**Kick-off: seed-planting robot for desert sand**

Our restoration crews sow native shrubs by hand, at night, on loose dune sand. We want a small self-driving robot that does it for them and that our own crews can build and repair. We need 20 a year.

**Work**
- It carries 20 g of round seed, 3 to 3.5 mm across and 0.85 g/ml in bulk.
- At each stop it measures moisture at the seed's depth, then lays one or two seeds 10 to 15 mm down and covers them.
- It crawls over loose sand and up dune faces of 15 degrees.
- It finds obstacles from 0.1 to 2 m away, straight ahead and to 40 degrees on either side.
- It reports over our existing 868 MHz field radio.

**Energy**
- A full charge gives at least 3.5 hours of crawling.
- A sunny day left outdoors adds at least 20 minutes of crawling.
- It also charges from the 15 V DC supplies in our trucks, which have 5.5 x 2.1 mm plugs.

**Limits**
- At most 260 mm long and 250 mm wide, with everything that moves at its furthest, to suit the racks in our trucks.
- At most 750 g, because one person carries several.
- Sun-heated surfaces reach 70 °C. Sand blows into everything.
- A crew must be able to change a drive or clear the seed path with hand tools.

**Cost and making**
Some robots will be lost in the field, so this is a cheap product and cost weighs heavily. Our workshop does model making and electronics. There is no money for moulds or other hard tooling at this volume, and two technicians assemble everything by hand. Use catalogue units wherever they will do.

**Design reasoning**

## What loose sand asks of 750 g

At the mass limit the robot weighs 7.4 N. I expect its centre of mass about 50 mm behind the driven axle and a tail resting about 135 mm behind it, so the drives carry some 60%, or 2.2 N a side. The tail carries 2.9 N. It ploughs, so I take its drag as equal to its load: 1.5 N a side on the level, 2.4 N on a 15 degree dune.

| Way over the sand | Push a side at 750 g | Verdict |
|---|---|---|
| Two 124 mm wheels and a dragging tail | 0.65 x 2.2 = 1.4 N | Far below the dune's 2.4 N: they spin and dig in |
| Two belts | Enough | At least four pulleys, and sand enters every nip |
| Two spoon paddles and a dragging tail | 1.4 N friction, plus 0.6 N from a spoon sunk 30 mm | Chosen |

The spoon's share is 3.4 x 16 kN/m³ x ½ x 0.03² x 0.026 m = 0.6 N. Sunk 40 mm it gives 1.2 N, so the dune needs that depth.

Each paddle measures 124 mm from tip to tip and 41 mm across. Its two spoons face opposite ways, so every half turn is a stroke.

## Turning the paddles

Lifting takes 2.2 N x 62 mm = 0.14 N m and dragging 1.5 N x 62 mm = 0.09 N m. They peak a quarter turn apart, so the sum is 0.17 N m, and 0.20 on the dune. A paddle is loaded about half the time, which makes the dune's root mean square about 0.10 N m.

| TT gearmotor | Stall | Speed at 6 V | Result |
|---|---|---|---|
| 1:48 | 0.078 N m | 200 rpm | Can't lift the nose |
| 1:288, same case | 0.39 N m, rated 0.15 | 33 rpm | Chosen |

The motor's plastic shaft is the weak link. At stall its 5.4 mm section with 3.6 mm flats sees about 25 MPa in torsion. With the whole robot on one paddle, 7.4 N x 42 mm bends it to about 32 MPa. Together that is about 54 MPa, against some 65 for cold acetal and half that at 70 °C. The controller cuts the drives if no encoder slot passes for a second, but this only shortens the load, so a metal shaft must be found before the robot may crawl hot.

A slotted disc on each shaft's inner end turns in an optical fork. Two long slots, each run together from two neighbours, mark the lobes, so both paddles keep in step and can stop level. The body then lies on the sand to sow.

A printed sleeve joins shaft and paddle. The right spigot is square and the left hexagonal, and the paddle has one socket of each. One paddle design serves both sides and fits only one way round.

## One seed at a time, 12 mm down

An upright cell wheel with cells at 14 mm radius would stand over 28 mm high on the plate and raise hopper and roof. A flat disc needs a housing only 9 mm high.

- **Cell:** 3.2 mm deep, 4.4 mm wide near the top and 5.2 mm at the bottom, so a seed doesn't wedge.
- **Stroke:** a servo swings the disc 70 degrees from throat to chute. A silicone wiper sweeps off spare seed.
- **Hopper:** 45 degree funnel sides and a 16 x 15 mm throat, over four seeds across. Hopper and throat hold about 25 ml; 20 g needs 23.5 ml.
- **Keel:** the chute runs through a hollow keel 12 mm deep, which holds the furrow open. The seed stays behind through a low door, and the tail's flat underside presses the sand shut. The tail's 2.4 N (at 600 g) on the 98 mm² that the door leaves of the keel's sole is 24 kPa, against roughly 6 kPa that loose sand carries under so narrow a sole.
- **Moisture:** a capacitive blade stands ahead of the keel, with its electrodes 7 to 16 mm deep.

## A head that looks level

The body stands 13 degrees nose-up on its paddles and lies almost level at rest, so no fixed angle suits the sonar in both. Two 9 g servos pan the HC-SR04 by 45 degrees each way and tilt it from 15 down to 25 up. Tilting about 25 g at 17 mm takes 0.004 N m; the servo is rated at 0.04.

## Sun, cells and leads

Two 18650 cells of 2.6 Ah in series hold 19 Wh. Crawling takes about 4 W: two motors that average about 0.25 A at 6 V, plus 1 W. Two 8 V solar strips in series give 16 V, above the 12.8 V at which the charger holds its input. The 15 V socket feeds the same charger.

Every lead to the board ends there in a keyed plug. The socket at the sonar's end has no key, so it must be checked before switching on. Ports share a series and pin count only where they share a pin-out, and the battery has its own family. The solar lead is woven through two eyes in the shell and has 200 mm of slack, so the shell can lie beside the robot while it is plugged in.

## Pieces without tooling

At 20 a year, printing and laser cutting need no moulds. PLA softens at about 60 °C; ASA stands 70 °C and sunlight.

| Pieces | Material | Process | What it asks of the shape |
|---|---|---|---|
| Chassis plate, nose deck, motor tabs | acrylic, 3 mm | laser | Flat outlines; tabs key through slots |
| Paddles | ASA | printed on edge | Layers run from tip to tip |
| Shell | ASA | printed on end | A flat front band to stand on |
| Tail | ASA | printed upside down | A flat top face; dowel seats drilled |
| Sleeves, nut strips, encoder discs | ASA | printed | Press fits of 0.05 mm on the shafts; pockets for the nuts |
| Foot, yoke, cheeks, hood, prow | ASA | printed | Pilots for thread-forming screws in foot, yoke and cheeks |
| Seed disc, housing, hopper, lid | ASA | printed, disc and hopper in fine layers | Cell widens upward on the printer |
| Wiper | silicone, 1.5 mm | laser | A plain T |
| Controller board, moisture probe | FR4 | etched, four layers | Electrodes buried in the blade |

Gearmotors, servos, sonar, forks, cells, holder, solar strips, switch, charge socket and fasteners are bought.

## Building it and getting back in

1. Forks, inner tabs, motors with their discs, nut strips and outer tabs go on the plate, then switch and charge socket.
2. Deck, pan servo's foot and prow are bolted to the nose.
3. The tail, with seed servo and probe fitted, goes under the plate. Disc, housing, wiper and hopper stack above it, and two dowels line up housing and hopper.
4. Cells, board, head, leads, sleeves and paddles follow. Then the shell goes on with four screws, and the filler plug comes last.

With the shell off, three screws free the seed meter; the tail has two screws of its own and stays on. A motor drops out once its lead is unplugged and paddle, sleeve, two bolts and the outer tab are off. The left motor's red lead passes a 4.5 mm hole in the nose, so its contact must first be pushed out of the plug.

## Check against the brief

- **Length and width:** met, about 235 of 260 mm with the head tipped up and turned, and 221 of 250 mm over the paddles.
- **Mass:** met by estimate, 600 g against 750 g; the finished pieces may add 40 g and the seed 20 g. To be weighed.
- **20 g of seed:** not shown. The volume is about 25 ml against 23.5 ml, but seed poured through the neck heaps at some 25 degrees and leaves more than the spare 1.5 ml empty. Whether shaking fills the corners is to be tested; otherwise the hopper must grow.
- **One or two seeds a stop:** to be tested. One stroke can miss, so each stop gets two.
- **Depth:** 11 to 12 mm by geometry, once the hull lies on the sand. Settling and covering are to be tested.
- **Moisture at seed depth:** right by position, once the hull lies on the sand; depth and calibration are to be tested.
- **15 degree dune:** torque met, 0.20 against 0.39 N m. Grip is to be tested, since the spoons must sink about 40 mm to give 2.6 N against 2.4 N; if they don't, they must be widened.
- **Obstacles:** met on paper, 45 degrees each way against 40, and a catalogue range of 20 mm to 4 m against 0.1 to 2 m. Soft and slanting obstacles are to be tested.
- **Radio:** 868 MHz antenna fitted; the radio itself isn't in the model yet and must be chosen for the field radio's protocol. Range and match with the field radio are to be tested.
- **Full charge:** 19 Wh x 0.85 / 4 W = 4 h by estimate. To be tested, because the motors' current on sand is a guess.
- **Day's sun:** 0.39 W hot x 6.5 h x 0.8 = 2 Wh, or 30 minutes. To be tested, because charging stops when the cells pass 55 °C.
- **15 V supply:** met. The socket is 5.5 x 2.1 mm, and a diode leaves the charger about 14.5 V against 12.8 V.
- **70 °C:** not met until the motors have metal shafts; the rest is to be tested. ASA stands it, but the loaded acrylic must be tried hot, and charging stops when the cells pass 55 °C. They mustn't lie above about 60 °C either, so the shell needs vents or shade unless a heat balance shows less.
- **Blown sand:** to be tested. Gearmotors and servos have no seals; felt rings at their shafts and tape over their joints must be added first.
- **Hand-tool repair:** met with a screwdriver and a pin: four screws free the shell, then three the seed meter or four a drive. A spare motor must bring its disc and soldered lead.
- **20 a year without moulds, assembled by hand:** met, since every piece made is printed, laser-cut or etched.
- **Cost:** not costed. Bought units, printing and assembly hours must be priced before release.

design.py (build123d, millimetres) builds the pieces and their assembly, and ends with product, the parts list, where each made piece names the folder of its shop programs. Part 1 of 2:

FILE: design.py
"""A desert seeder that heaves itself over the sand on two spoon paddles and sows through its tail."""

import math
from itertools import accumulate

from build123d import *

# Chassis sizes count from the middle of the axle: x to the robot's left, y toward the tail, z up.

PITCH = 13  # nose up, on the paddles' tips and the tail
PADDLE_LEAN = 8
PAN, TILT = 39, 21
PAN_LIMIT, TILT_DOWN, TILT_UP = 45, 15, 25  # the controller's limits

# Holes
CLEAR_17, M2_CLEAR, M25_CLEAR, M3_CLEAR = 2, 2.4, 2.7, 3.4
PILOT_17, PILOT_20, PILOT_29, PILOT_DEPTH = 1.4, 1.6, 2.3, 7  # for thread-forming screws 1.7, 2 and 2.9
LEAD_IN, WASHER_T, PRESS = 0.4, 0.5, 0.05

# TT gearmotor: shaft 5.4 with flats of 3.6, two holes 17.5 apart
MOTOR_X = 38
CASE_W, CASE_H, CASE_FRONT, CASE_BACK = 18.8, 22.4, -11, 26
NECK_END, CAN_END, CAP_END = 37.5, 48, 53
SHAFT_D, SHAFT_FLATS, SHAFT_L, JOURNAL_D, JOURNAL_L = 5.4, 3.6, 36.8, 7, 19.2
SHAFT_HOLE_D, SHAFT_HOLE_L = 1.9, 7  # plain, for a pointed screw 2.3
MOTOR_BOLT_Y, MOTOR_BOLT_PITCH = 20.6, 17.5
CASE_IN, CASE_OUT, SHAFT_END = MOTOR_X - CASE_W / 2, MOTOR_X + CASE_W / 2, MOTOR_X + SHAFT_L / 2
PADDLE_RATED, PADDLE_STALL, PADDLE_SPEED = 0.15, 0.39, 200  # N m and degrees a second, at 1:288 and 6 V
DISC_D, DISC_T, DISC_X, DISC_HUB_D = 25.5, 2.5, 24, 8
DISC_SLOTS, DISC_SLOT, DISC_SLOT_R = 16, (3.4, 2), 9.7
FORK_GAP, FORK_W, FORK_L, FORK_EAR_Y, FORK_EAR_T = 5, 8.8, 6, 12, 2

# Chassis plate, deck and tabs
SHEET = 3
PLATE_Z = CASE_H / 2
PLATE_TOP, DECK_TOP = PLATE_Z + SHEET, PLATE_Z + 2 * SHEET
NOSE_Y, NOSE_HALF, PLATE_HALF = -38, 47.5, 50
PLATE_SIDE = [(28, NOSE_Y), (NOSE_HALF, -28), (NOSE_HALF, -2), (PLATE_HALF, 4), (PLATE_HALF, 106), (42, 124), (14, 146)]
DECK_SIDE = [(29, NOSE_Y), (36, -28), (NOSE_HALF, -21), (NOSE_HALF, -15.5), (17, -15.5), (17, 0)]
NOSE_HOLE, NOSE_HOLE_D = (27.5, -21), 4.5
GRILLE_X, GRILLE_Y, GRILLE_PITCH, GRILLE_SLOT = 38, 9, 6, (3.5, 7)
TAB_W, TAB_HEAD_W, TAB_HEAD_H, TAB_BOTTOM, TAB_PLAY, TAB_SLIDE = 10, 12.5, 4, -13.5, 0.2, 0.8
STRIP_W, STRIP_FLOOR, STRIP_T, STRIP_ROOM, NUT_POCKET = 8.2, 0.8, 3.6, 9.5, 5.8  # for two lock nuts M3
WIRE_HOLE, WIRE_HOLE_D = (33, 63), 10  # it passes a two-pin plug
TAIL_HOLE, TAIL_SLOT = (-31.5, 89.7), (13, 7)  # it passes the seed servo's and the probe's plug

# Paddle: two spoons that face opposite ways, with faceted backs
PADDLE_X, PADDLE_R, PADDLE_EDGE = 90, 62, 0.8
LOBE_RIM = [(17, -5.5), (19.5, 12), (20.6, 22), (19.5, 35), (17.5, 44), (14.5, 52), (10.5, 58), (1, PADDLE_R)]  # half width, radius
LOBE_BACK = [(17, 5.4, -3.5), (0, 7, -4), (17, 5.6, 2), (0, 9.5, 3), (9, 11, 14), (16.5, 6.5, 19), (0, 13, 28), (15, 7.5, 32), (8.5, 10.5, 42), (0, 8.5, 52), (8, 5, 55)]  # x, depth, radius
SCOOP = [(6, 14, 2), (12, 17.8, 6), (22, 19.2, 8.5), (35, 18.2, 8.5), (44, 16.2, 7.3), (52, 13.2, 5), (57, 9.6, 2.8), (60, 3, 1)]  # radius, half width, depth
HEEL = [*LOBE_BACK[:2], (17, -PADDLE_EDGE, -8), (13, -4.5, -13), (0, -8.5, -18), (17, -3, -3.5)]  # the back runs out in the other lobe's scoop
HUB_D, HUB_L, HUB_WEB, WAIST_D, WAIST_DEPTH = 10.4, 34, 2, 28, 3
SLEEVE_D, SLEEVE_STEP = 10, 57
SLEEVE_NOSE_D = 8  # a wall of three beads round the shaft
SOCKET_L, SOCKET_FLOOR, SLEEVE_BORE = 7.5, 2, 4.8  # pressed on the TT shaft; the bore passes the shaft screw and its driver
SPIGOT_SQUARE, SPIGOT_HEXAGON, SPIGOT_L = 7, 7.4, 15  # right and left, across flats: neither enters the other's socket
CROSS_X, CROSS_SEAT, CROSS_L = 7, 4.9, 10  # the screw through hub and spigot, from the paddle's middle
SLEEVE_X = SHAFT_END - SOCKET_L

# Shell: two narrow bands, a pleated one, and the carapace that laps over it
RIM_LEAN, SKIRT_RISE = 13, 20
BANDS = [[(23, 52.5, 10), (17, 52.5, 11)], [(18, 53, 12), (10, 53.5, 16.5)]]  # ahead of the axle, radius, height of the centre
BAND_WALL, BAND_FOOT, BAND_EDGE, TOE_D, TOE_X = 3.4, -1, 1, 3.4, 49.5
PLEATS = [(-11, 55.5, 73.5, 62, 2, 4), (-7, 55.5, 74, 62.5, 7, 3.5), (-2, 55.5, 75, 62.5, 9, 2), (8, 55.5, 76.5, 63.5, 7.5, 2), (13, 55.5, 77, 64, 12.5, 2),
          (24, 55.5, 78, 64, 10, 2), (31, 55, 78.3, 64.5, 17.5, 2), (41, 54.2, 78.4, 64.3, 17.3, 2)]  # y, half width, crown, hem x, hem z, wall
CARAPACE = [(41, 54.8, 79.1, 65.1, 17.3, 2.2), (55, 54.2, 78.8, 65, 17, 2), (73, 53, 76.5, 64.5, 16.5, 2.1), (93, 50, 70, 62, 16, 2.2), (111, 45.5, 62.5, 58.5, 15, 2.2),
            (127, 41, 55, 51.5, 14, 2.4), (140, 33, 44, 39.5, 13, 3.2), (149, 21, 29, 25, 12.5, 3.8)]
SHELL_END_T, AXLE_NOTCH_D = 2, 13
POSTS, POST_D, POST_H = [(44, 63), (38, 116)], 8, 5
INSERT_D, INSERT_L = 4, 5
SOLAR, SOLAR_AT, SOLAR_ROLL, SOLAR_SLOPE = (26, 54, 1.6), (24, 109, 55.5), 28, 22.5
SOLAR_RIM, SOLAR_FLOOR, SOLAR_LEAD_Y = 1.6, 2, -21
EYE_Y, EYE_Z, EYE_PITCH, EYE_D, EYE_T = 60, 72, 9, 3.4, 2  # the solar lead is woven through two eyes, which take its pull

# 9 g servo: 22.6 x 12, lug holes 27.8 apart, spline 4.9; heights count from the underside of the lugs
SERVO_L, SERVO_W, SERVO_LUGS, SERVO_HOLES, LUG_T = 22.6, 12, 32.4, 27.8, 2.4
SERVO_MID = (SERVO_L - SERVO_W) / 2
SERVO_BOTTOM, SERVO_TOP, TOWER_TOP, SPLINE_TOP, SPLINE_D = -16, 6.6, 10.6, 14, 4.9
SERVO_LEAD = (-SERVO_W / 2, 0, -8.5)  # it leaves at the shaft's end; lower on some makes
END_PLAY, LEAD_W, LEAD_LOOP, LEAD_WAY = 0.6, 4.4, 4.8, 2.6  # pushed to the far end of its pocket, the servo lets its flat lead slide past the screw's boss
LUG_XS = (SERVO_MID - SERVO_HOLES / 2, SERVO_MID + SERVO_HOLES / 2)
HORN_TOP, HORN_HUB_D, HORN_HUB_H, HORN_ARM, HORN_TIP_D, HORN_T = 15.2, 7, 4.2, 12, 4, 1.5
HORN_SEAT, HORN_WEB, SERVO_PLAY = 1.8, 1.2, 0.3

# Head
PAN_Y, PAN_Z = -24, 27.4
FOOT_W, FOOT_L, FOOT_T, FOOT_Y, TOWER_W = 32, 34, 3.6, -19, 23
FOOT_BOLTS = (27, 26)
TILT_AHEAD, TILT_Z = 2, 52
CHEEK_X, CHEEK_T, CHEEK_R, CHEEK_GAP = 18, 5, 5.2, 0.4
BUSH_D, BUSH_L, YOKE_WALL = 4, 5.8, 5.6
SONAR_AHEAD, SONAR_DOWN = 19.6, 13.7  # from the tilt axis to the middle of the board's face
SONAR_W, SONAR_H, SONAR_T, SONAR_HOLES = 45, 20, 1.6, (41, 16)  # HC-SR04
PIN_PITCH, PIN_W, PIN_BACK, PIN_OUT, SONAR_PLUG_L = 2.54, 0.64, 3.8, 6, 14  # its right-angle header, behind the board, and the lead's 2.54 socket
CAN_D, CAN_H, CAN_PITCH, CAN_MOUTH, CAN_RECESS = 16, 12, 26, 13.6, 2.5
HOOD_W, HOOD_T, HOOD_BOTTOM, HOOD_TOP, HOOD_R, HOOD_FOOT_R = 56, 3, -11.5, 40, 21, 5
BROW_Y, BROW_LEAN = 28, 10  # above this crease the hood leans forward
PLUG_WAY = (12, 1)  # in the hood's back
WINDOW_LEFT, WINDOW_RIGHT, WINDOW_BOTTOM, WINDOW_TOP, CHIP_GAP_W = -18, 23.5, 11, 23.5, 33
HOOD_LUG, HOOD_LUG_D, LAMP_AT = (-16.5, 16), 7.5, (13.5, 22.5)
PROW_HALF, PROW_TIP_HALF, PROW_BOTTOM, PROW_LIP, PROW_FLANGE, PROW_GROOVE = 10, 3, 5, 2.5, 1.6, 0.7
PROW_RELIEF = 0.6  # under the pan servo, which hangs lower when plate and deck come thin

# Seed meter and tail; their y counts from the meter's axis
METER_Y, POCKET_R, SEED_SWING = 118, 14, 70
METER_X, POCKET_Y = POCKET_R * math.cos(math.radians(SEED_SWING / 2)), POCKET_R * math.sin(math.radians(SEED_SWING / 2))
POCKET_D, POCKET_FLARE_D = 4.4, 5.2  # a cell for one seed of 3 to 3.5, wider below, so that nothing wedges in it
SEED_DISC_D, SEED_DISC_T, SEED_GAP, METER_H = 38, 3.2, 0.6, 9
SEED_HORN_Z, HORN_PLAY = 2.5, 0.15  # the horn's top over the plate: it may stray 1 up or down in the disc
THROAT, THROAT_R, DROP_D = (16, 15), 2, 7  # a free throat of over four seeds across doesn't bridge
WIPER_T, WIPER_W, WIPER_HEAD_W, WIPER_HEAD_H, WIPER_GAP = 1.5, 7, 22, 2, 0.4
THROAT_Y = -WIPER_T - THROAT[1] / 2
TUNNEL_X, TUNNEL_W, TUNNEL_L, TUNNEL_H = -1.5, 7.6, 12, METER_H - WIPER_HEAD_H  # two seeds high, from the wiper to beyond the drop hole
SEED_SERVO_Z = PLATE_TOP + SEED_HORN_Z - HORN_TOP
METER_BOLTS, EAR_D, EAR_L, EAR_T, TAIL_EAR_H = [(-35, -17), (35, -17), (0, 22)], 9, 12, 2.4, 9
TAIL_BOLTS = [(22, -21.5), (-16, 6)]  # they keep the tail on while the meter is off
DOWELS, DOWEL_D, DOWEL_L, DOWEL_DEPTH, DOWEL_PLAY = [(s * 27.5, -17) for s in (-1, 1)], 3, 20, 6, 0.2  # through tail, plate, housing and hopper
DOWEL_SLIDE, DOWEL_ROOM, DOWEL_WALL = 0.8, 3, 1.6  # the dowel beside the disc locates; the far one only clocks, in a slot
METER_SIDE = [(32.5, -24), (32.5, 6), (26, 17), (8, 25)]
HOPPER_SIDE, HOPPER_WALL, FUNNEL_SLOPE = [(29.5, -24), (29.5, -6), (24, 11)], 1.6, 45
HOPPER_H, HOPPER_SLOPE, LID_T = 22.5, 23, 1.6
LID_BEVEL_W, LID_BEVEL_H = 2, 1  # the lid's sides clear the shell's solar seats
NECK_D, NECK_BORE, NECK_H, FILLER_Y, PLUG_SQUEEZE = 18, 14, 12, -12, 0.3
HULL = [(-34, 19, -15, 15), (-28, 24.5, -22.5, 22.5), (-19, 29.5, -29, 29), (-7, 30.5, -31, 31), (5, 30, -31, 29), (16, 24, -31, 19), (25, 19.5, -30.7, 1),
        (32, 17.5, -30.4, -16), (41, 17.5, -30, -24.5), (50, 14, -29.3, -26.3)]  # y, half width, bottom, top, from the plate's underside
HULL_WALL, BAY_X = 3, -3
KEEL_Y, KEEL_HALF, KEEL_ROOT = (-11, -4, 4, 17), 4.8, -29  # nose at the hull and at the sole, full width, heel
CHUTE_D, CHUTE_END_D, CHUTE_DOOR_H = 7.4, 6.4, 5
PROBE_Y, PROBE_W, PROBE_HEAD_W, PROBE_L, PROBE_HEAD_L, PROBE_TIP, PCB_T = -17, 10, 14, 48.5, 20, 2, 1.6
PROBE_PITCH, PROBE_PLAY = 3.7, 0.2
PROBE_PADS = [(k * PROBE_PITCH, -3) for k in (-1, 0, 1)]
SOLDER_ROOM, SOLDER_ROOM_H = 1.5, 6  # behind the probe's head, for the joints of its lead

# Battery and board
HOLDER_W, HOLDER_L, HOLDER_H, HOLDER_Y, HOLDER_FLOOR, HOLDER_BOLTS = 41, 77, 15, 54, 1.5, 46
CELL_D, CELL_L, CELL_PITCH = 18.4, 65, 19.4  # 18650
SWITCH_AT, SWITCH_CUT = (37, 82), (12.9, 19.2)  # KCD1 rocker
JACK_AT, JACK_D, JACK_L = (-39, 77), 8, 13  # DC socket 5.5 x 2.1, M8 x 1
BOARD_W, BOARD_L, BOARD_Y, SPACER_L = 57, 69, 53, 25
BOARD_HOLES = [(x, y) for y in (-19, 30.5) for x in (-24.5, 24.5)]
BOARD_Z = PLATE_TOP + SPACER_L
ANTENNA_AT, ANTENNA_D, ANTENNA_H = (-17.5, -2), 5, 17
XH_PITCH, PH_PITCH = 2.5, 2
HEADERS = {"XH": (4.9, 5.75, 7), "PH": (3.9, 4.5, 6)}  # JST XH and PH: length beyond the end pins, width, height
VH_PITCH, VH_L, VH_W, VH_BASE, VH_H, VH_TOP, VH_PIN, VH_HOLE = 3.96, 11.8, 8.5, 3.2, 10.9, 16.5, 1.14, 1.7  # JST VH, for the battery alone: its plug enters no other socket
PITCHES, PLUG_TOPS = {"XH": XH_PITCH, "PH": PH_PITCH, "VH": VH_PITCH}, {"XH": 9.8, "PH": 8, "VH": VH_TOP}
PIN_ROW = 0.525  # off a header's middle
ARCH_R, REAR_ARCH_R = 7, 4.9  # of the leads over their plugs; the rear ones rise in front of the hopper
# Ports share a series and a pin count only where they share the pin-out, so a lead in the wrong socket does no harm
PORTS = {"head": ("XH", 6, -15, -30, 0), "tilt": ("XH", 3, 2, -30, 0), "pan": ("XH", 3, 15, -30, 0), "right fork": ("PH", 3, -24.3, -9.7, 90), "left fork": ("PH", 3, 24.3, -9.7, 270),
         "right motor": ("XH", 2, -24.3, 0.5, 90), "left motor": ("XH", 2, 24.3, 0.5, 270), "charge": ("PH", 2, -24.3, 9.5, 90), "probe": ("PH", 4, -24.3, 19.7, 90),
         "switch": ("XH", 4, 24.3, 20, 270), "seed": ("XH", 3, -13, 30, 180), "battery": ("VH", 3, 0, 29.7, 180), "solar": ("PH", 2, 12, 30, 180)}  # series, pins, x, y, turn

AXLE_Z = PADDLE_R * math.cos(math.radians(PADDLE_LEAN)) + PADDLE_EDGE * math.sin(math.radians(PADDLE_LEAN))
UP, DOWN = (Align.CENTER, Align.CENTER, Align.MIN), (Align.CENTER, Align.CENTER, Align.MAX)
SIDES = (-1, 1)


def both_sides(side):
    """A closed outline from its half on +x."""
    return [*side, *((-x, y) for x, y in reversed(side))]


def floor_z(y):
    """The ground under the chassis at y."""
    return y * math.tan(math.radians(PITCH)) - AXLE_Z / math.cos(math.radians(PITCH))


def flatted(d, flats):
    with BuildSketch() as section:
        Circle(d / 2)
        Rectangle(flats, d, mode=Mode.INTERSECT)
    return section.sketch


def horn_outline(play=0.0):
    """The one-armed servo horn, pointing along x."""
    hub, tip = HORN_HUB_D / 2 + play, HORN_TIP_D / 2 + play
    with BuildSketch() as outline:
        Circle(hub)
        Polygon((0, -hub + 0.6), (HORN_ARM, -tip), (HORN_ARM, tip), (0, hub - 0.6), align=None)
        with Locations((HORN_ARM, 0)):
            Circle(tip)
    return outline.sketch


def dowel_holes(wall=0.0):
    """A slot for the far dowel, in line with both, and a round hole for the near one."""
    far, near = DOWELS
    width = DOWEL_D + DOWEL_PLAY + 2 * wall
    with BuildSketch() as holes:
        with Locations(far):
            SlotCenterToCenter(DOWEL_SLIDE, width)
        with Locations(near):
            Circle(width / 2)
    return holes.sketch


# ---------------------------------------------------------------- chassis

def nose_holes():
    with BuildSketch() as holes:
        with Locations((0, FOOT_Y)), GridLocations(*FOOT_BOLTS, 2, 2):
            Circle(M2_CLEAR / 2)
        with Locations((0, PAN_Y + SERVO_MID)):
            Rectangle(SERVO_W + 2 * SERVO_PLAY, SERVO_L + 2 * SERVO_PLAY)
        with Locations((0, PAN_Y + SERVO_LEAD[0])):  # the servo's lead rises here into the foot's channel, however low it leaves
            RectangleRounded(SERVO_W - 2, 2 * LEAD_LOOP, 2)
        with Locations(*((s * NOSE_HOLE[0], NOSE_HOLE[1]) for s in SIDES)):
            Circle(NOSE_HOLE_D / 2)
    return holes.sketch


def make_chassis_plate():
    with BuildPart() as plate:
        with BuildSketch() as outline:
            Polygon(*both_sides(PLATE_SIDE), align=None)
            fillet(outline.vertices(), 8)
            add(nose_holes(), mode=Mode.SUBTRACT)
            for s in SIDES:
                with Locations((s * (CASE_IN - SHEET / 2), MOTOR_BOLT_Y)):  # inner tab
                    Rectangle(SHEET + 2 * TAB_PLAY, TAB_W + TAB_PLAY, mode=Mode.SUBTRACT)
                with Locations((s * (CASE_IN - STRIP_ROOM / 2), MOTOR_BOLT_Y)):  # nut strip
                    Rectangle(STRIP_ROOM + TAB_PLAY, STRIP_W + TAB_PLAY, mode=Mode.SUBTRACT)
                with Locations((s * (CASE_OUT + SHEET), MOTOR_BOLT_Y)):
                    Rectangle(2 * SHEET + TAB_PLAY, TAB_W + TAB_PLAY, mode=Mode.SUBTRACT)
                with Locations((s * DISC_X, 0)):  # cross slot for disc and fork
                    Rectangle(DISC_T + 2, 15, mode=Mode.SUBTRACT)
                    Rectangle(FORK_W + 0.5, FORK_L + 0.5, mode=Mode.SUBTRACT)
                    with GridLocations(0, 2 * FORK_EAR_Y, 1, 2):
                        Circle(M2_CLEAR / 2, mode=Mode.SUBTRACT)
                with Locations((s * GRILLE_X, GRILLE_Y)), GridLocations(GRILLE_PITCH, 0, 3, 1):
                    Rectangle(*GRILLE_SLOT, mode=Mode.SUBTRACT)
                with Locations((s * WIRE_HOLE[0], WIRE_HOLE[1])):
                    Circle(WIRE_HOLE_D / 2, mode=Mode.SUBTRACT)
            with Locations(*((s * x, y) for x, y in POSTS for s in SIDES), *((x, BOARD_Y + y) for x, y in BOARD_HOLES), *((x, METER_Y + y) for x, y in METER_BOLTS + TAIL_BOLTS),
                           *((0, HOLDER_Y + s * HOLDER_BOLTS / 2) for s in SIDES)):
                Circle(M3_CLEAR / 2, mode=Mode.SUBTRACT)
            with Locations((0, METER_Y)):
                add(dowel_holes(), mode=Mode.SUBTRACT)
            with Locations(JACK_AT):
                Circle(JACK_D / 2 + 0.15, mode=Mode.SUBTRACT)
            with Locations(SWITCH_AT):
                Rectangle(*SWITCH_CUT, mode=Mode.SUBTRACT)
            with Locations(TAIL_HOLE):
                SlotOverall(*TAIL_SLOT, mode=Mode.SUBTRACT)
            with Locations((METER_X, METER_Y)):
                Circle(SERVO_W / 2 + 0.5, mode=Mode.SUBTRACT)
                with Locations((0, -SERVO_W / 2)):
                    RectangleRounded(6.6, 7, 2, mode=Mode.SUBTRACT)
            with Locations((0, METER_Y + POCKET_Y)):
                Circle(DROP_D / 2, mode=Mode.SUBTRACT)
        extrude(amount=SHEET)
    return plate.part


def make_nose_deck():
    with BuildPart() as deck:
        with BuildSketch() as outline:
            Polygon(*both_sides(DECK_SIDE), align=None)
            fillet(outline.vertices(), 2)
            add(nose_holes(), mode=Mode.SUBTRACT)
        extrude(amount=SHEET)
    return deck.part


def make_motor_tab():
    with BuildPart() as tab:
        with BuildSketch() as outline:
            Polygon(*both_sides([(TAB_W / 2, TAB_BOTTOM), (TAB_W / 2, PLATE_TOP), (TAB_HEAD_W / 2, PLATE_TOP), (TAB_HEAD_W / 2, PLATE_TOP + TAB_HEAD_H)]), align=None)
            rows = outline.vertices().group_by(Axis.Y)
            fillet(rows[0] + rows[-1], 2)
            with GridLocations(0, MOTOR_BOLT_PITCH, 1, 2):  # slots take up the plate's thickness, which strays 0.3
                SlotCenterToCenter(TAB_SLIDE, M3_CLEAR, rotation=90, mode=Mode.SUBTRACT)
        extrude(amount=SHEET)
    return tab.part


def make_nut_strip():
    """It holds a motor's two nuts, where the plate leaves no room for a spanner."""
    with BuildPart() as strip:
        with BuildSketch():
            SlotCenterToCenter(MOTOR_BOLT_PITCH, STRIP_W)
            with GridLocations(MOTOR_BOLT_PITCH, 0, 2, 1):
                Circle(M3_CLEAR / 2, mode=Mode.SUBTRACT)
        extrude(amount=STRIP_T)
        with BuildSketch(Plane.XY.offset(STRIP_FLOOR)), GridLocations(MOTOR_BOLT_PITCH, 0, 2, 1):
            RegularPolygon(NUT_POCKET / 2, 6, major_radius=False)
        extrude(amount=STRIP_T, mode=Mode.SUBTRACT)
    return strip.part


def make_prow():
    """The V under the nose: it parts the sand and guards the pan servo. Its origin lies under the plate's front edge."""
    depth, back = PROW_BOTTOM - PLATE_Z, FOOT_Y + FOOT_L / 2 - NOSE_Y
    vee = [(PROW_TIP_HALF, depth), (PROW_HALF, SHEET)]
    with BuildPart() as prow:
        with BuildSketch(Plane.XZ.offset(PROW_LIP)):
            Polygon(*both_sides(vee), align=None)
        extrude(amount=-back - PROW_LIP)
        with BuildSketch(Plane.YZ):
            Polygon((-0.2, 0), (back, 0), (back, SHEET), (-0.2, SHEET), align=None)
            Polygon((back / 3, depth), (back, depth), (back, -PROW_FLANGE), align=None)
        extrude(amount=PROW_HALF, both=True, mode=Mode.SUBTRACT)
        with BuildSketch():
            with Locations((0, FOOT_Y - NOSE_Y)):
                RectangleRounded(FOOT_W + 1, FOOT_L, 3)
                with GridLocations(*FOOT_BOLTS, 2, 2):
                    Circle(M2_CLEAR / 2, mode=Mode.SUBTRACT)
        extrude(amount=-PROW_FLANGE)
        with Locations((0, PAN_Y + SERVO_MID - NOSE_Y, 0)):
            Box(SERVO_W + 2 * END_PLAY, SERVO_L + 2 * END_PLAY, PROW_RELIEF, align=DOWN, mode=Mode.SUBTRACT)
        with BuildSketch(Plane.XZ.offset(PROW_LIP)):  # a groove round the shield in its face, and two slits
            Polygon(*both_sides([(1.2, depth + 3.2), (5.7, SHEET)]), align=None)
            Polygon(*both_sides([(1.2 - PROW_GROOVE / 2, depth + 3.2 + PROW_GROOVE), (5.7 - PROW_GROOVE * 1.25, SHEET)]), align=None, mode=Mode.SUBTRACT)
            with Locations((0, SHEET)), GridLocations(3.4, 0, 2, 1):
                Rectangle(PROW_GROOVE, 2.2, align=(Align.CENTER, Align.MAX))
        extrude(amount=-1.2, mode=Mode.SUBTRACT)
    return prow.part


# ---------------------------------------------------------------- paddle drive

def make_gearbox():
    with BuildPart() as case:
        with Locations((0, (CASE_FRONT + CASE_BACK) / 2, 0)):
            Box(CASE_W, CASE_BACK - CASE_FRONT, CASE_H)
        fillet(case.edges().filter_by(Axis.X).group_by(Axis.Y)[0], 4)
        fillet(case.faces().filter_by(Axis.X).edges(), 0.8)
        with BuildSketch(Plane.XZ.offset(-CASE_BACK + 1)):
            add(flatted(CASE_H - 0.4, 17))
        extrude(amount=CASE_BACK - 1 - NECK_END)
        with BuildSketch(Plane.YZ):  # nose tab
            with Locations((CASE_FRONT - 2, 0)):
                RectangleRounded(6, 5.5, 1)
                Circle(1.2, mode=Mode.SUBTRACT)
        extrude(amount=1.25, both=True)
        with Locations(Plane.YZ):
            with Locations((11, 0, CASE_W / 2)):  # locating nub
                Cylinder(2, 2, align=UP)
            with Locations((MOTOR_BOLT_Y, 0)), GridLocations(0, MOTOR_BOLT_PITCH, 1, 2):
                Cylinder(1.55, CASE_W, mode=Mode.SUBTRACT)
            Cylinder(JOURNAL_D / 2 + 0.05, CASE_W, mode=Mode.SUBTRACT)
            Cylinder(8.5, 4.2, mode=Mode.SUBTRACT)
    return case.part


def make_motor_can():
    with BuildPart() as can:
        with BuildSketch(Plane.XZ.offset(-NECK_END)):
            add(flatted(20, 15))
        extrude(amount=NECK_END - CAN_END)
    return can.part


def make_motor_cap():
    with BuildPart() as cap:
        with BuildSketch(Plane.XZ.offset(-CAN_END)):
            add(flatted(20, 15))
        extrude(amount=CAN_END - CAP_END)
        with Locations(Plane.XZ.offset(-CAP_END)):
            Cylinder(4.5, 2, align=DOWN)
            Cylinder(1, 3.5, align=DOWN)
            with GridLocations(0, 15, 1, 2):  # solder tags
                Box(2, 0.5, 2, align=DOWN)
    return cap.part


def make_motor_shaft():
    with BuildPart() as shaft:
        with BuildSketch(Plane.YZ):
            add(flatted(SHAFT_D, SHAFT_FLATS))
        extrude(amount=SHAFT_L / 2, both=True)
        with Locations(Plane.YZ):
            Cylinder(JOURNAL_D / 2, JOURNAL_L)
            Cylinder(8, 4)  # output gear
            with Locations(*((0, 0, s * (SHAFT_L - SHAFT_HOLE_L) / 2) for s in SIDES)):
                Cylinder(SHAFT_HOLE_D / 2, SHAFT_HOLE_L, mode=Mode.SUBTRACT)
    return shaft.part


def make_encoder_disc():
    """Its hub stops on the shaft's journal. In line with each lobe two slots are run into one: this long flash is the index, which sand can't feign."""
    step = 360 / DISC_SLOTS
    with BuildPart() as disc:
        with BuildSketch(Plane.YZ):
            Circle(DISC_D / 2)
            with PolarLocations(DISC_SLOT_R, DISC_SLOTS, start_angle=step / 2):
                Rectangle(*DISC_SLOT, mode=Mode.SUBTRACT)
            with PolarLocations(DISC_SLOT_R * math.cos(math.radians(step / 2)), 2, start_angle=90):
                Rectangle(DISC_SLOT[0] + 0.2, DISC_SLOT[1] + 1.6, mode=Mode.SUBTRACT)
        extrude(amount=DISC_T / 2, both=True)
        with Locations(Plane.YZ):
            Cylinder(DISC_HUB_D / 2, MOTOR_X - JOURNAL_L / 2 - DISC_X, align=UP)
        chamfer(disc.faces().sort_by(Axis.X)[-1].edges(), (DISC_HUB_D - JOURNAL_D) / 2)
        extrude(Plane.YZ * flatted(SHAFT_D - PRESS, SHAFT_FLATS - PRESS), DISC_D, both=True, mode=Mode.SUBTRACT)
        chamfer(disc.faces().sort_by(Axis.X)[-1].inner_wires()[0].edges(), 0.3)
    return disc.part


def make_fork():
    with BuildPart() as fork:
        with BuildSketch():
            SlotCenterToCenter(2 * FORK_EAR_Y, 4.4, rotation=90)
            with GridLocations(0, 2 * FORK_EAR_Y, 1, 2):
                Circle(1.1, mode=Mode.SUBTRACT)
        extrude(amount=FORK_EAR_T)
        with Locations((0, 0, 4)):
            Box(FORK_W, FORK_L, 10.7, align=DOWN)
        Box(FORK_GAP, FORK_L, 7, align=DOWN, mode=Mode.SUBTRACT)
    return fork.part


def spigot_section(side, more=0.0):
    """Square on the robot's right and hexagonal on its left, so that a paddle goes on one way round only."""
    with BuildSketch() as section:
        if side < 0:
            Rectangle(SPIGOT_SQUARE + more, SPIGOT_SQUARE + more)
        else:
            RegularPolygon((SPIGOT_HEXAGON + more) / 2, 6, major_radius=False, rotation=90)
    return section.sketch


def sleeve_for(side):
    """From the motor's shaft to the paddle, along x. It stays on its shaft when the paddle is changed."""
    step, shoulder = SLEEVE_STEP - SLEEVE_X, PADDLE_X - HUB_L / 2 - SLEEVE_X
    with BuildPart() as sleeve:
        with BuildSketch():
            Polygon((0, 0), (shoulder, 0), (shoulder, SLEEVE_D / 2), (step + 1, SLEEVE_D / 2), (step, SLEEVE_NOSE_D / 2), (0, SLEEVE_NOSE_D / 2), align=None)
        revolve(axis=Axis.X)
        extrude(Plane.YZ.offset(shoulder) * spigot_section(side, PRESS), SPIGOT_L)
        chamfer(sleeve.faces().sort_by(Axis.X)[-1].edges(), 0.3)
        extrude(Plane.YZ * flatted(SHAFT_D - PRESS, SHAFT_FLATS - PRESS), SOCKET_L, mode=Mode.SUBTRACT)
        chamfer(sleeve.faces().sort_by(Axis.X)[0].inner_wires()[0].edges(), 0.3)
        with Locations(Plane.YZ.offset(SOCKET_L)):
            Cylinder(M25_CLEAR / 2, SOCKET_FLOOR, align=UP, mode=Mode.SUBTRACT)
            with Locations((0, 0, SOCKET_FLOOR)):
                Cylinder(SLEEVE_BORE / 2, shoulder + SPIGOT_L, align=UP, mode=Mode.SUBTRACT)
        with Locations((PADDLE_X - CROSS_X - SLEEVE_X, 0, 0)):
            Cylinder(PILOT_20 / 2, SLEEVE_D, rotation=(90, 0, 0), mode=Mode.SUBTRACT)
    return sleeve.part


def make_sleeve():
    return sleeve_for(-1)


def make_left_sleeve():
    return sleeve_for(1)


def make_paddle():
    """One piece for both sides: one end of the hub takes the right sleeve, the other the left."""
    rim = [(x, s * PADDLE_EDGE, z) for x, z in LOBE_RIM for s in SIDES]
    with BuildPart() as lobe:
        ConvexPolyhedron(sorted({(s * x, y, z) for x, y, z in rim + LOBE_BACK for s in SIDES}), align=None)
        for z, half, depth in SCOOP:
            with BuildSketch(Plane((0, -PADDLE_EDGE - 0.2, z), x_dir=(0, -1, 0), z_dir=(0, 0, 1))):
                Ellipse(depth, half)
        loft(mode=Mode.SUBTRACT)
        ConvexPolyhedron(sorted({(s * x, y, z) for x, y, z in HEEL for s in SIDES}), align=None)
    with BuildPart() as paddle:
        add(lobe.part)
        add(lobe.part.rotate(Axis.X, 180))
        for s in SIDES:
            extrude(Plane.YZ.offset(s * HUB_WEB / 2) * spigot_section(-s), s * HUB_L, mode=Mode.SUBTRACT)
            with Locations(Plane((s * HUB_L / 2, 0, 0), z_dir=(s, 0, 0))):  # waist, and the socket's lead-in
                Cone(HUB_D / 2, WAIST_D / 2, WAIST_DEPTH, align=UP, mode=Mode.SUBTRACT)
                Cone(SPIGOT_SQUARE / 2 - 0.2, SPIGOT_SQUARE / 2 + 0.8, 1, align=DOWN, mode=Mode.SUBTRACT)
            with Locations(Plane((s * CROSS_X, CROSS_SEAT, 0), z_dir=(0, 1, 0))):  # the cross screw's head is sunk
                Cylinder(2.2, HUB_D, align=UP, mode=Mode.SUBTRACT)
                Cylinder(PILOT_20 / 2, CROSS_L + 0.7, align=DOWN, mode=Mode.SUBTRACT)
    return paddle.part


# ---------------------------------------------------------------- shell

def arch(row, inset=0.0):
    """Points from hem to hem: an elliptic vault that flares into the skirt."""
    _, half, crown, hem_x, hem_z, _ = row
    rise = min(SKIRT_RISE, 0.4 * (crown - hem_z))
    tall = min(half, crown - hem_z - 0.45 * rise)
    points = [Vector(half * math.sin(math.radians(a)), crown - tall * (1 - math.cos(math.radians(a)))) for a in range(0, 73, 18)]
    points += [Vector(half + (hem_x - half) * out, hem_z + rise * up) for out, up in ((0.04, 0.68), (0.42, 0.33), (1, 0))]
    points = [Vector(-p.X, p.Y) for p in points[:0:-1]] + points
    legs = [(b - a).normalized() for a, b in zip(points, points[1:])]
    ways = [(a + b).normalized() for a, b in zip(legs[:1] + legs, legs + legs[-1:])]
    return [p + Vector(way.Y, -way.X) * inset for p, way in zip(points, ways)]


def arch_line(row, inset):
    """The arch in its place. Those in front lean back like the rim."""
    gauge = arch(PLEATS[-1])
    run = [0, *accumulate((b - a).length for a, b in zip(gauge, gauge[1:]))]
    lean = math.tan(math.radians(RIM_LEAN)) * min(1, max(0, (93 - row[0]) / 90))
    return Edge.make_spline([Vector(p.X, row[0] + lean * (p.Y - 3), p.Y) for p in arch(row, inset)], parameters=[s / run[-1] for s in run])


def wall_section(row):
    outer, inner = arch_line(row, 0), arch_line(row, row[5])
    return Face(Wire([outer, Edge.make_line(outer @ 1, inner @ 1), inner, Edge.make_line(inner @ 0, outer @ 0)]))


def full_section(row, inset):
    line = arch_line(row, inset)
    return Face(Wire([line, Edge.make_line(line @ 1, line @ 0)]))


def end_section(row):
    outer, inner = arch_line(row, 0), arch_line(row, row[5])
    corners = [outer @ 1, inner @ 1, inner @ 0, outer @ 0]
    return Face(Wire([outer, *(Edge.make_line(a, b) for a, b in zip(corners, corners[1:]))]))


def rim_plane(ahead):
    return Plane.XZ.rotated((-RIM_LEAN, 0, 0)).offset(ahead)


def band_section(ahead, radius, centre):
    with BuildSketch(rim_plane(ahead)) as band:
        with BuildLine():
            for r in (radius, radius - BAND_WALL):
                Line((-r, BAND_FOOT), (-r, centre))
                ThreePointArc((-r, centre), (0, centre + r), (r, centre))
                Line((r, centre), (r, BAND_FOOT))
            for s in SIDES:
                Line((s * radius, BAND_FOOT), (s * (radius - BAND_WALL), BAND_FOOT))
        make_face()
    return band.sketch


def rounded_band(rings):
    with BuildPart() as band:
        loft([band_section(*ring) for ring in rings])
        front = band.faces().sort_by(Axis(rim_plane(0).origin, rim_plane(0).z_dir))[-1]
        chamfer(front.edges().filter_by(lambda e: e.length > 2 * BAND_WALL), BAND_EDGE)
    return band.part


def solar_seat(side):
    """The top face of a solar strip."""
    x, y, z = SOLAR_AT
    return Pos(side * x, y, z) * Rot(-SOLAR_SLOPE, 0, 0) * Rot(0, side * SOLAR_ROLL, 0) * Rot(0, 0, side * 4)


LID_PLANE = Pos(0, -POCKET_Y, HOPPER_H) * Rot(-HOPPER_SLOPE, 0, 0)
HOPPER_AT = Pos(0, METER_Y, PLATE_TOP + METER_H)
FILLER_AT = HOPPER_AT * LID_PLANE * Pos(0, FILLER_Y + POCKET_Y, LID_T + NECK_H)


def make_shell():
    mid_wall = Solid.make_loft([full_section(row, row[5] / 2).outer_wire() for row in CARAPACE])
    with BuildPart() as shell:
        loft([wall_section(row) for row in CARAPACE])
        loft([wall_section(row) for row in PLEATS], ruled=True)
        for band in reversed(BANDS):
            add(rounded_band(band))
        with BuildSketch(rim_plane(BANDS[0][0][0])):  # toes of the front band
            with Locations(*((s * TOE_X, BAND_FOOT + TOE_D / 2) for s in SIDES)):
                RectangleRounded(TOE_D, TOE_D, 1)
        extrude(amount=-4)
        extrude(end_section(CARAPACE[-1]), SHELL_END_T, dir=(0, 1, 0))
        Cylinder(AXLE_NOTCH_D / 2, 2 * PADDLE_X, rotation=(0, 90, 0), mode=Mode.SUBTRACT)
        for x, y in POSTS:
            for s in SIDES:
                with BuildSketch(Plane.XY.offset(PLATE_TOP + POST_H), mode=Mode.PRIVATE) as rib:  # the post runs out into the wall
                    with Locations((s * (x + 10), y)):
                        SlotCenterToCenter(20, POST_D)
                add(extrude(rib.sketch, 60, mode=Mode.PRIVATE) & mid_wall)
                with Locations((s * x, y, PLATE_TOP)):
                    Cylinder(POST_D / 2, POST_H, align=UP)
                    Cylinder(INSERT_D / 2, INSERT_L + 3, align=UP, mode=Mode.SUBTRACT)
        for s in SIDES:
            with Locations(solar_seat(s)):
                Box(SOLAR[0] + 2 * SOLAR_RIM, SOLAR[1] + 2 * SOLAR_RIM, SOLAR[2] + SOLAR_FLOOR, align=DOWN)
                with Locations((0, 0, -SOLAR[2])):
                    Box(SOLAR[0] + 0.5, SOLAR[1] + 0.5, 10, align=UP, mode=Mode.SUBTRACT)
                with Locations((0, SOLAR_LEAD_Y, 0)):
                    Cylinder(4.5, 12, align=DOWN, mode=Mode.SUBTRACT)
        with BuildSketch(Plane.YZ, mode=Mode.PRIVATE) as lug:  # strain relief under the crown
            with Locations((EYE_Y, EYE_Z + 4)):
                RectangleRounded(EYE_PITCH + 8, 16, 4)
            with Locations((EYE_Y, EYE_Z)), GridLocations(EYE_PITCH, 0, 2, 1):
                Circle(EYE_D / 2, mode=Mode.SUBTRACT)
        add(extrude(lug.sketch, EYE_T / 2, both=True, mode=Mode.PRIVATE) & mid_wall)
        with Locations(FILLER_AT):
            Cylinder(NECK_D / 2 + 0.5, 12, mode=Mode.SUBTRACT)
    with BuildPart() as on_end:  # y square to the front band, on which it is printed
        add(shell.part, rotation=(RIM_LEAN, 0, 0))
    return on_end.part


def make_solar_strip():
    with BuildPart() as strip:
        Box(*SOLAR, align=DOWN)
        with GridLocations(0, SOLAR[1] / 4, 1, 3):  # between the cells
            Box(SOLAR[0], 0.6, 0.2, align=DOWN, mode=Mode.SUBTRACT)
    return strip.part


# ---------------------------------------------------------------- servos

def make_servo_case():
    with BuildPart() as case:
        with Locations((SERVO_MID, 0, SERVO_BOTTOM)):
            Box(SERVO_L, SERVO_W, SERVO_TOP - SERVO_BOTTOM, align=UP)
        with BuildSketch():
            with Locations((SERVO_MID, 0)):
                RectangleRounded(SERVO_LUGS, SERVO_W, 1)
            with Locations(*((x, 0) for x in LUG_XS)):
                Circle(1.1, mode=Mode.SUBTRACT)
        extrude(amount=LUG_T)
        Cylinder(SERVO_W / 2 - 0.1, TOWER_TOP, align=UP)
        with Locations((SERVO_W / 2, 0, 0)):
            Cylinder(2.8, TOWER_TOP, align=UP)
        Cylinder(SPLINE_D / 2 + 0.05, TOWER_TOP, align=UP, mode=Mode.SUBTRACT)
        with Locations((0, 0, 4)):
            Cylinder(4.8, 3.2, mode=Mode.SUBTRACT)
    return case.part


def make_servo_output():
    with BuildPart() as output:
        with Locations((0, 0, 0.5)):
            Cylinder(SPLINE_D / 2, SPLINE_TOP - 0.5, align=UP)
        with Locations((0, 0, 4)):
            Cylinder(4.5, 3)  # output gear
        with Locations((0, 0, SPLINE_TOP)):
            Cylinder(PILOT_20 / 2, 6, align=DOWN, mode=Mode.SUBTRACT)
    return output.part


def make_servo_horn():
    """Its origin is the middle of its top face."""
    with BuildPart() as horn:
        extrude(horn_outline(), -HORN_T)
        Cylinder(HORN_HUB_D / 2, HORN_HUB_H, align=DOWN)
        with Locations((0, 0, SPLINE_TOP - HORN_TOP)):
            Cylinder(SPLINE_D / 2 - 0.02, HORN_HUB_H, align=DOWN, mode=Mode.SUBTRACT)
        Cylinder(1.1, HORN_HUB_H, align=DOWN, mode=Mode.SUBTRACT)
        with Locations((6, 0), (9, 0), (HORN_ARM, 0)):
            Cylinder(0.5, HORN_T, align=DOWN, mode=Mode.SUBTRACT)
    return horn.part


def horn_seat(thickness):
    """What a piece on a horn gives up: the horn's pocket, the screw's hole and room for its head. The piece starts at z = 0."""
    with BuildPart() as seat:
        extrude(horn_outline(0.1), HORN_SEAT)
        Cylinder(M2_CLEAR / 2, thickness, align=UP)
        with Locations((0, 0, HORN_SEAT + HORN_WEB)):
            Cylinder(2.3, thickness, align=UP)
    return seat.part


# ---------------------------------------------------------------- head

def make_head_foot():
    """Its origin lies on the deck, on the pan axis."""
    height, back = PAN_Z - DECK_TOP, FOOT_Y + FOOT_L / 2 - PAN_Y
    with BuildPart() as foot:
        with BuildSketch():
            with Locations((0, FOOT_Y - PAN_Y)):
                RectangleRounded(FOOT_W, FOOT_L, 2)
        extrude(amount=FOOT_T)
        fillet(foot.faces().sort_by(Axis.Z)[-1].edges(), 0.6)
        with BuildSketch() as tower:
            Circle(TOWER_W / 2)
            Rectangle(TOWER_W - 2, back, align=(Align.CENTER, Align.MIN))
        extrude(amount=height)
        with Locations((0, SERVO_MID, 0)):
            Box(SERVO_W + 2 * SERVO_PLAY, SERVO_L + 2 * END_PLAY, height, align=UP, mode=Mode.SUBTRACT)
        with BuildSketch() as channel:  # the lead's way round the servo to the rear
            left, right, front = -LEAD_W / 2, SERVO_W / 2 + LEAD_W - 1, SERVO_LEAD[0] - LEAD_LOOP
            Polygon((left, front), (right, front), (right, back), (SERVO_W / 2, back), (SERVO_W / 2, 0), (left, 0), align=None)
            fillet(channel.vertices().group_by(Axis.Y)[0], 2)
        extrude(amount=LEAD_WAY, mode=Mode.SUBTRACT)
        with Locations(*((0, y, height) for y in LUG_XS)):
            Cylinder(PILOT_20 / 2, PILOT_DEPTH, align=DOWN, mode=Mode.SUBTRACT)
        with Locations((0, FOOT_Y - PAN_Y)), GridLocations(*FOOT_BOLTS, 2, 2):
            Cylinder(M2_CLEAR / 2, FOOT_T, align=UP, mode=Mode.SUBTRACT)
    return foot.part


YOKE_Z = PAN_Z + HORN_TOP - HORN_SEAT
TILT_SERVO_X = CHEEK_X + HORN_SEAT - HORN_TOP


def make_yoke():
    """It sits on the pan servo's horn and carries the tilt servo and the pivot."""
    axis_z, left = TILT_Z - YOKE_Z, CHEEK_GAP - CHEEK_X
    floor = axis_z - SERVO_W / 2 - SERVO_PLAY
    front, back = -TILT_AHEAD + LUG_XS[0] - 2.4, -TILT_AHEAD + LUG_XS[1] + 2.4
    with BuildPart() as yoke:
        with BuildSketch() as plan:
            Polygon((left, -TILT_AHEAD - CHEEK_R), (-6, front), (TILT_SERVO_X, front), (TILT_SERVO_X, back), (-6, back), (left, -TILT_AHEAD + CHEEK_R), align=None)
        extrude(amount=floor)
        Cylinder(HORN_HUB_D / 2 + 2.5, floor - SERVO_PLAY, align=UP)
        with BuildSketch(Plane.YZ.offset(TILT_SERVO_X)):  # posts for the lugs
            with Locations(*((y - TILT_AHEAD, 0) for y in LUG_XS)):
                Rectangle(4.8, axis_z + 3, align=(Align.CENTER, Align.MIN))
        extrude(amount=-6.5)
        with BuildSketch(Plane.YZ.offset(left)):  # pivot wall
            with Locations((-TILT_AHEAD, axis_z)):
                Circle(5)
                Rectangle(10, axis_z, align=(Align.CENTER, Align.MAX))
                Circle(PILOT_20 / 2, mode=Mode.SUBTRACT)
        extrude(amount=YOKE_WALL)
        with Locations(Plane.YZ.offset(TILT_SERVO_X)), Locations(*((y - TILT_AHEAD, axis_z) for y in LUG_XS)):
            Cylinder(PILOT_20 / 2, PILOT_DEPTH, align=DOWN, mode=Mode.SUBTRACT)
        add(horn_seat(floor), rotation=(0, 0, 90), mode=Mode.SUBTRACT)
    return yoke.part


HOOD_BACK = SONAR_AHEAD - SONAR_T - HOOD_T
HORN_ANGLE = 65  # of the tilt horn, below the line of sight
CHEEK_HOLES = [-SONAR_DOWN + s * SONAR_HOLES[1] / 2 for s in SIDES]


def cheek_blank(side):
    """A cheek lies flat: x runs forward from the tilt axis, y up for side 1 and down for side -1."""
    low = CHEEK_HOLES[0]
    with BuildPart() as cheek:
        with BuildSketch():
            Polygon(*[(x, side * y) for x, y in ((-CHEEK_R, 0), (4, low - 3), (HOOD_BACK, low - 3), (HOOD_BACK, 1), (0, CHEEK_R))][::side], align=None)
            Circle(CHEEK_R)
        extrude(amount=CHEEK_T)
        with Locations(Plane.YZ.offset(HOOD_BACK)), Locations(*((side * y, CHEEK_T / 2) for y in CHEEK_HOLES)):
            Cylinder(PILOT_17 / 2, PILOT_DEPTH, align=DOWN, mode=Mode.SUBTRACT)
    return cheek.part


def make_drive_cheek():
    with BuildPart() as cheek:
        add(cheek_blank(-1))
        add(horn_seat(CHEEK_T), rotation=(0, 0, HORN_ANGLE), mode=Mode.SUBTRACT)
    return cheek.part

def make_idle_cheek():
    with BuildPart() as cheek:
        add(cheek_blank(1))
        Cylinder(BUSH_D / 2 + 0.15, CHEEK_T, align=UP, mode=Mode.SUBTRACT)
        chamfer(cheek.edges().filter_by(GeomType.CIRCLE).filter_by(lambda e: abs(e.radius - BUSH_D / 2) < 0.3).sort_by(Axis.Z)[0], LEAD_IN)
    return cheek.part


def make_bush():
    with BuildPart() as bush:
        Cylinder(BUSH_D / 2, BUSH_L, align=UP)
        Cylinder(1.15, BUSH_L, align=UP, mode=Mode.SUBTRACT)
    return bush.part


def make_hood():
    """It lies on its back, with the middle of the sonar at the origin."""
    window_h = WINDOW_TOP - WINDOW_BOTTOM
    with BuildPart() as hood:
        with BuildSketch() as face:
            with Locations((0, HOOD_BOTTOM)):
                Rectangle(HOOD_W, HOOD_TOP - HOOD_BOTTOM, align=(Align.CENTER, Align.MIN))
            fillet(face.vertices().group_by(Axis.Y)[-1], HOOD_R)
            fillet(face.vertices().group_by(Axis.Y)[0], HOOD_FOOT_R)
        extrude(amount=HOOD_T)
        fillet(hood.faces().sort_by(Axis.Z)[-1].edges(), 1)
        crease = Plane((0, BROW_Y, HOOD_T), z_dir=(0, 1, 0))
        brow = hood.part.split(crease).rotate(Axis(crease.origin, (1, 0, 0)), BROW_LEAN)
        split(bisect_by=crease, keep=Keep.BOTTOM)
        revolve(hood.faces().sort_by(Axis.Y)[-1], Axis(crease.origin, (1, 0, 0)), BROW_LEAN)
        add(brow)
        with Locations((0, WINDOW_BOTTOM, PLUG_WAY[1])):  # the sonar's plug slides off behind the top bar
            Box(PLUG_WAY[0], HOOD_TOP, HOOD_T, align=(Align.CENTER, Align.MIN, Align.MAX), mode=Mode.SUBTRACT)
        with BuildSketch():
            with Locations((WINDOW_LEFT, WINDOW_BOTTOM)):
                Rectangle(WINDOW_RIGHT - WINDOW_LEFT - window_h / 2, window_h, align=Align.MIN)
            with Locations((WINDOW_RIGHT - window_h / 2, WINDOW_BOTTOM + window_h / 2)):
                Circle(window_h / 2)
            with Locations((0, HOOD_BOTTOM)):
                Rectangle(CHIP_GAP_W, WINDOW_BOTTOM - HOOD_BOTTOM, align=(Align.CENTER, Align.MIN))
            with Locations(HOOD_LUG):
                Circle(HOOD_LUG_D / 2, mode=Mode.SUBTRACT)
            with Locations(LAMP_AT):
                Circle(2.6, mode=Mode.SUBTRACT)
                Circle(1.55)
            with GridLocations(*SONAR_HOLES, 2, 2):
                Circle(CLEAR_17 / 2)
        extrude(amount=HOOD_T, mode=Mode.SUBTRACT)
    return hood.part


def make_sonar_board():
    with BuildPart() as board:
        with BuildSketch():
            Rectangle(SONAR_W, SONAR_H)
            with GridLocations(*SONAR_HOLES, 2, 2):
                Circle(CLEAR_17 / 2, mode=Mode.SUBTRACT)
        extrude(amount=-SONAR_T)
        with Locations((0, 1, -SONAR_T)), GridLocations(11, 0, 3, 1):  # chips
            Box(4, 9, 1.5, align=DOWN)
        with Locations((0, SONAR_H / 2 - PIN_PITCH / 2, -SONAR_T)):  # header
            Box(4 * PIN_PITCH, PIN_PITCH, PIN_PITCH, align=DOWN)
            with GridLocations(PIN_PITCH, 0, 4, 1):
                Box(PIN_W, PIN_W, PIN_BACK + PIN_W / 2, align=DOWN)
                with Locations((0, 0, -PIN_BACK)):
                    Box(PIN_W, PIN_OUT + PIN_PITCH / 2, PIN_W, align=(Align.CENTER, Align.MIN, Align.CENTER))
                with Locations((0, 0, SONAR_T)):  # solder joints
                    Cone(0.9, 0.3, 1, align=UP)
    return board.part


def make_sonar_can():
    with BuildPart() as can:
        Cylinder(CAN_D / 2, CAN_H, align=UP)
        fillet(can.edges().group_by(Axis.Z)[-1], 0.6)
        with Locations((0, 0, CAN_H)):
            Cylinder(CAN_MOUTH / 2, CAN_RECESS, align=DOWN, mode=Mode.SUBTRACT)
    return can.part


def make_sonar_mesh():
    with BuildPart() as mesh:
        Cylinder(CAN_MOUTH / 2, 0.6, align=UP)
        with Locations((0, 0, 0.6)):  # the transducer's horn
            Cone(3, 2, 0.6, align=UP)
    return mesh.part


def make_sonar_crystal():
    with BuildPart() as crystal:
        with BuildSketch():
            SlotOverall(10, 4)
        extrude(amount=3.5)
        fillet(crystal.edges().group_by(Axis.Z)[-1], 0.6)
    return crystal.part


def make_sonar_plug():
    """Its origin is the middle of its mouth."""
    along = (Align.CENTER, Align.MIN, Align.CENTER)
    with BuildPart() as plug:
        Box(4 * PIN_PITCH, SONAR_PLUG_L, 2.5, align=along)
        with GridLocations(PIN_PITCH, 0, 4, 1):
            Box(PIN_W - 0.02, PIN_OUT + 1, PIN_W - 0.02, align=along, mode=Mode.SUBTRACT)
            with Locations((0, 8, 1.25)):
                Box(1.4, 3, 0.4, align=DOWN, mode=Mode.SUBTRACT)
    return plug.part


def make_lamp():
    with BuildPart() as lamp:
        Cylinder(1.9, 1, align=UP)
        Cylinder(1.5, 3.7, align=UP)
        with Locations((0, 0, 3.7)):
            Sphere(1.5, arc_size1=0, align=UP)
        Box(3, 0.5, 4, align=DOWN)
    return lamp.part


# ---------------------------------------------------------------- seed meter and tail

def make_seed_disc():
    """It lies on the plate, and the horn turns it by a window, so the servo's height doesn't reach the gaps. The cell lies on -x, opposite the horn's arm."""
    with BuildPart() as disc:
        Cylinder(SEED_DISC_D / 2, SEED_DISC_T, align=UP)
        with BuildSketch(Plane.XZ):
            with Locations((-POCKET_R, 0)):
                Polygon((0, 0), (POCKET_FLARE_D / 2, 0), (POCKET_D / 2, SEED_DISC_T - LEAD_IN), (POCKET_D / 2 + LEAD_IN, SEED_DISC_T), (0, SEED_DISC_T), align=None)
        revolve(axis=Axis((-POCKET_R, 0, 0), (0, 0, 1)), mode=Mode.SUBTRACT)
        chamfer(disc.faces().sort_by(Axis.Z)[-1].outer_wire().edges(), LEAD_IN)
        extrude(horn_outline(HORN_PLAY), SEED_DISC_T, mode=Mode.SUBTRACT)
        Cone(HORN_HUB_D / 2 + HORN_PLAY + LEAD_IN, HORN_HUB_D / 2, LEAD_IN + HORN_PLAY, align=UP, mode=Mode.SUBTRACT)
    return disc.part


def bolt_ears():
    with BuildSketch() as ears:
        for x, y in METER_BOLTS:
            with Locations((x, y)):
                Circle(EAR_D / 2)
                Rectangle(EAR_L, EAR_D, align=(Align.MAX, Align.CENTER), rotation=90 - math.copysign(90, x) if x else 90)
    return ears.sketch


def throat():
    with BuildSketch() as opening:
        with Locations((0, THROAT_Y)):
            RectangleRounded(*THROAT, THROAT_R)
    return opening.sketch


def make_meter_housing():
    """No hard edge stands over the cell's path: what the wiper doesn't sweep back bends it aside and rides on in the tunnel."""
    room = SEED_DISC_T + SEED_GAP
    with BuildPart() as housing:
        with BuildSketch() as plan:
            Polygon(*both_sides(METER_SIDE), align=None)
            fillet(plan.vertices(), 4)
            add(bolt_ears())
            with Locations(*METER_BOLTS):
                Circle(M3_CLEAR / 2, mode=Mode.SUBTRACT)
            add(dowel_holes(), mode=Mode.SUBTRACT)
        extrude(amount=METER_H)
        extrude(Pos(0, 0, SEED_DISC_T) * throat(), METER_H, mode=Mode.SUBTRACT)
        with Locations((METER_X, 0, 0)):
            Cylinder(SEED_DISC_D / 2 + SEED_GAP, room, align=UP, mode=Mode.SUBTRACT)
            Cone(SEED_DISC_D / 2 + SEED_GAP + LEAD_IN, SEED_DISC_D / 2 + SEED_GAP, LEAD_IN, align=UP, mode=Mode.SUBTRACT)
            Cylinder(HORN_HUB_D / 2, room + 2, align=UP, mode=Mode.SUBTRACT)  # for the horn's screw
        with Locations((TUNNEL_X, -WIPER_T - 1, room)):
            Box(TUNNEL_W, TUNNEL_L + WIPER_T + 1, TUNNEL_H - room, align=(Align.CENTER, Align.MIN, Align.MIN), mode=Mode.SUBTRACT)
        with BuildSketch(Plane.YZ.offset(TUNNEL_X)):  # groove for the wiper's head, with a lead-in
            with Locations((-WIPER_T / 2, TUNNEL_H)):
                half = WIPER_T / 2 + 0.1
                Polygon(*both_sides([(half, 0), (half, WIPER_HEAD_H - LEAD_IN), (half + LEAD_IN, WIPER_HEAD_H)]), align=None)
        extrude(amount=WIPER_HEAD_W / 2 + 0.2, both=True, mode=Mode.SUBTRACT)
        with Locations((-19, 0, 0)):  # lightening pocket
            Box(16, 22, room + 2, align=UP, mode=Mode.SUBTRACT)
        with Locations(TAIL_BOLTS[0]):  # for a tail screw's head
            Cylinder(3.2, 3, align=UP, mode=Mode.SUBTRACT)
        extrude(dowel_holes(LEAD_IN), LEAD_IN, taper=45, mode=Mode.SUBTRACT)
    return housing.part


def make_wiper():
    """Its head lies in the housing's groove, and its flap closes the tunnel's mouth and sweeps spare seed off the cell."""
    drop = TUNNEL_H - SEED_DISC_T - WIPER_GAP
    with BuildPart() as wiper:
        with BuildSketch():
            Polygon(*both_sides([(WIPER_W / 2, -drop), (WIPER_W / 2, 0), (WIPER_HEAD_W / 2, 0), (WIPER_HEAD_W / 2, WIPER_HEAD_H)]), align=None)
        extrude(amount=WIPER_T)
    return wiper.part


def hopper_plan(inset=0.0):
    with BuildSketch() as plan:
        Polygon(*both_sides(HOPPER_SIDE), align=None)
        if inset:
            offset(amount=-inset)
    return plan.sketch


def make_hopper():
    top = 2 * HOPPER_H
    spread = 2 * top / math.tan(math.radians(FUNNEL_SLOPE))
    with BuildPart() as funnel:
        with BuildSketch(), Locations((0, THROAT_Y)):
            RectangleRounded(*THROAT, THROAT_R)
        with BuildSketch(Plane.XY.offset(top)), Locations((0, THROAT_Y)):
            RectangleRounded(THROAT[0] + spread, THROAT[1] + spread, THROAT_R + spread / 4)
        loft()
        extrude(hopper_plan(HOPPER_WALL), top, mode=Mode.INTERSECT)
    with BuildPart() as hopper:
        extrude(hopper_plan(), top)
        split(bisect_by=Plane(LID_PLANE), keep=Keep.BOTTOM)
        split(bisect_by=Plane.XY.offset(hopper.part.bounding_box().max.Z - 0.4), keep=Keep.BOTTOM)
        extrude(bolt_ears(), EAR_T)
        extrude(dowel_holes(DOWEL_WALL), DOWEL_ROOM + DOWEL_WALL)  # bosses round the dowels
        add(funnel.part, mode=Mode.SUBTRACT)
        with Locations(*METER_BOLTS):
            Cylinder(M3_CLEAR / 2, EAR_T, align=UP, mode=Mode.SUBTRACT)
        extrude(dowel_holes(), DOWEL_ROOM, mode=Mode.SUBTRACT)
        extrude(dowel_holes(LEAD_IN), LEAD_IN, taper=45, mode=Mode.SUBTRACT)
    return hopper.part


def make_hopper_lid():
    """It lies flat; on the hopper it slopes like the roof, and its lip drops in between the walls."""
    slope = math.radians(HOPPER_SLOPE)
    with BuildPart() as lid:
        with BuildSketch() as outline:
            Polygon(*both_sides([(x, (y + POCKET_Y) / math.cos(slope)) for x, y in HOPPER_SIDE]), align=None)
        extrude(amount=LID_T)
        with BuildSketch(Plane.XZ):  # bevels
            for s in SIDES:
                with Locations((s * HOPPER_SIDE[0][0], LID_T)):
                    Polygon(*[(0, 0), (-s * LID_BEVEL_W, 0), (0, -LID_BEVEL_H)][::s], align=None)
        extrude(amount=outline.sketch.bounding_box().size.Y, both=True, mode=Mode.SUBTRACT)
        with BuildSketch():
            offset(outline.sketch, -HOPPER_WALL - 0.6)
            offset(outline.sketch, -2 * HOPPER_WALL - 0.6, mode=Mode.SUBTRACT)
            split(bisect_by=Plane.XZ.offset(-12))  # it ends where the funnel rises to the lid
        extrude(amount=1, dir=(0, math.sin(slope), -math.cos(slope)))
        with Locations((0, FILLER_Y + POCKET_Y, 0)):
            Cylinder(NECK_D / 2, LID_T + NECK_H, align=UP)
            Cylinder(NECK_BORE / 2, 4 * NECK_H, mode=Mode.SUBTRACT)
        chamfer(lid.faces().sort_by(Axis.Z)[-1].inner_wires()[0].edges(), 0.6)
    return lid.part


def make_filler_plug():
    with BuildPart() as plug:
        Cylinder(NECK_BORE / 2 + PLUG_SQUEEZE, 8, align=DOWN)
        chamfer(plug.edges().group_by(Axis.Z)[0], 1)
        Cylinder(NECK_D / 2, 3.5, align=UP)
        with Locations((0, 0, 3.5)):
            Cylinder(NECK_D / 2 + 2, 1.5, align=UP)
        with Locations((0, 0, -8)):
            Cylinder(NECK_BORE / 2 - 2, 10, align=UP, mode=Mode.SUBTRACT)
    return plug.part


def hull_section(y, half, bottom, top, inset=0.0):
    """A full oval, between an ellipse and a rectangle."""
    full = lambda v: math.copysign(abs(v) ** 0.7, v)
    turns = [math.radians(a) for a in range(15, 360, 30)]
    points = [Vector((half - inset) * full(math.sin(a)), y, (top + bottom) / 2 + ((top - bottom) / 2 - inset) * full(math.cos(a))) for a in turns]
    return Face(Wire([Edge.make_spline(points, periodic=True, parameters=list(range(13)))]))
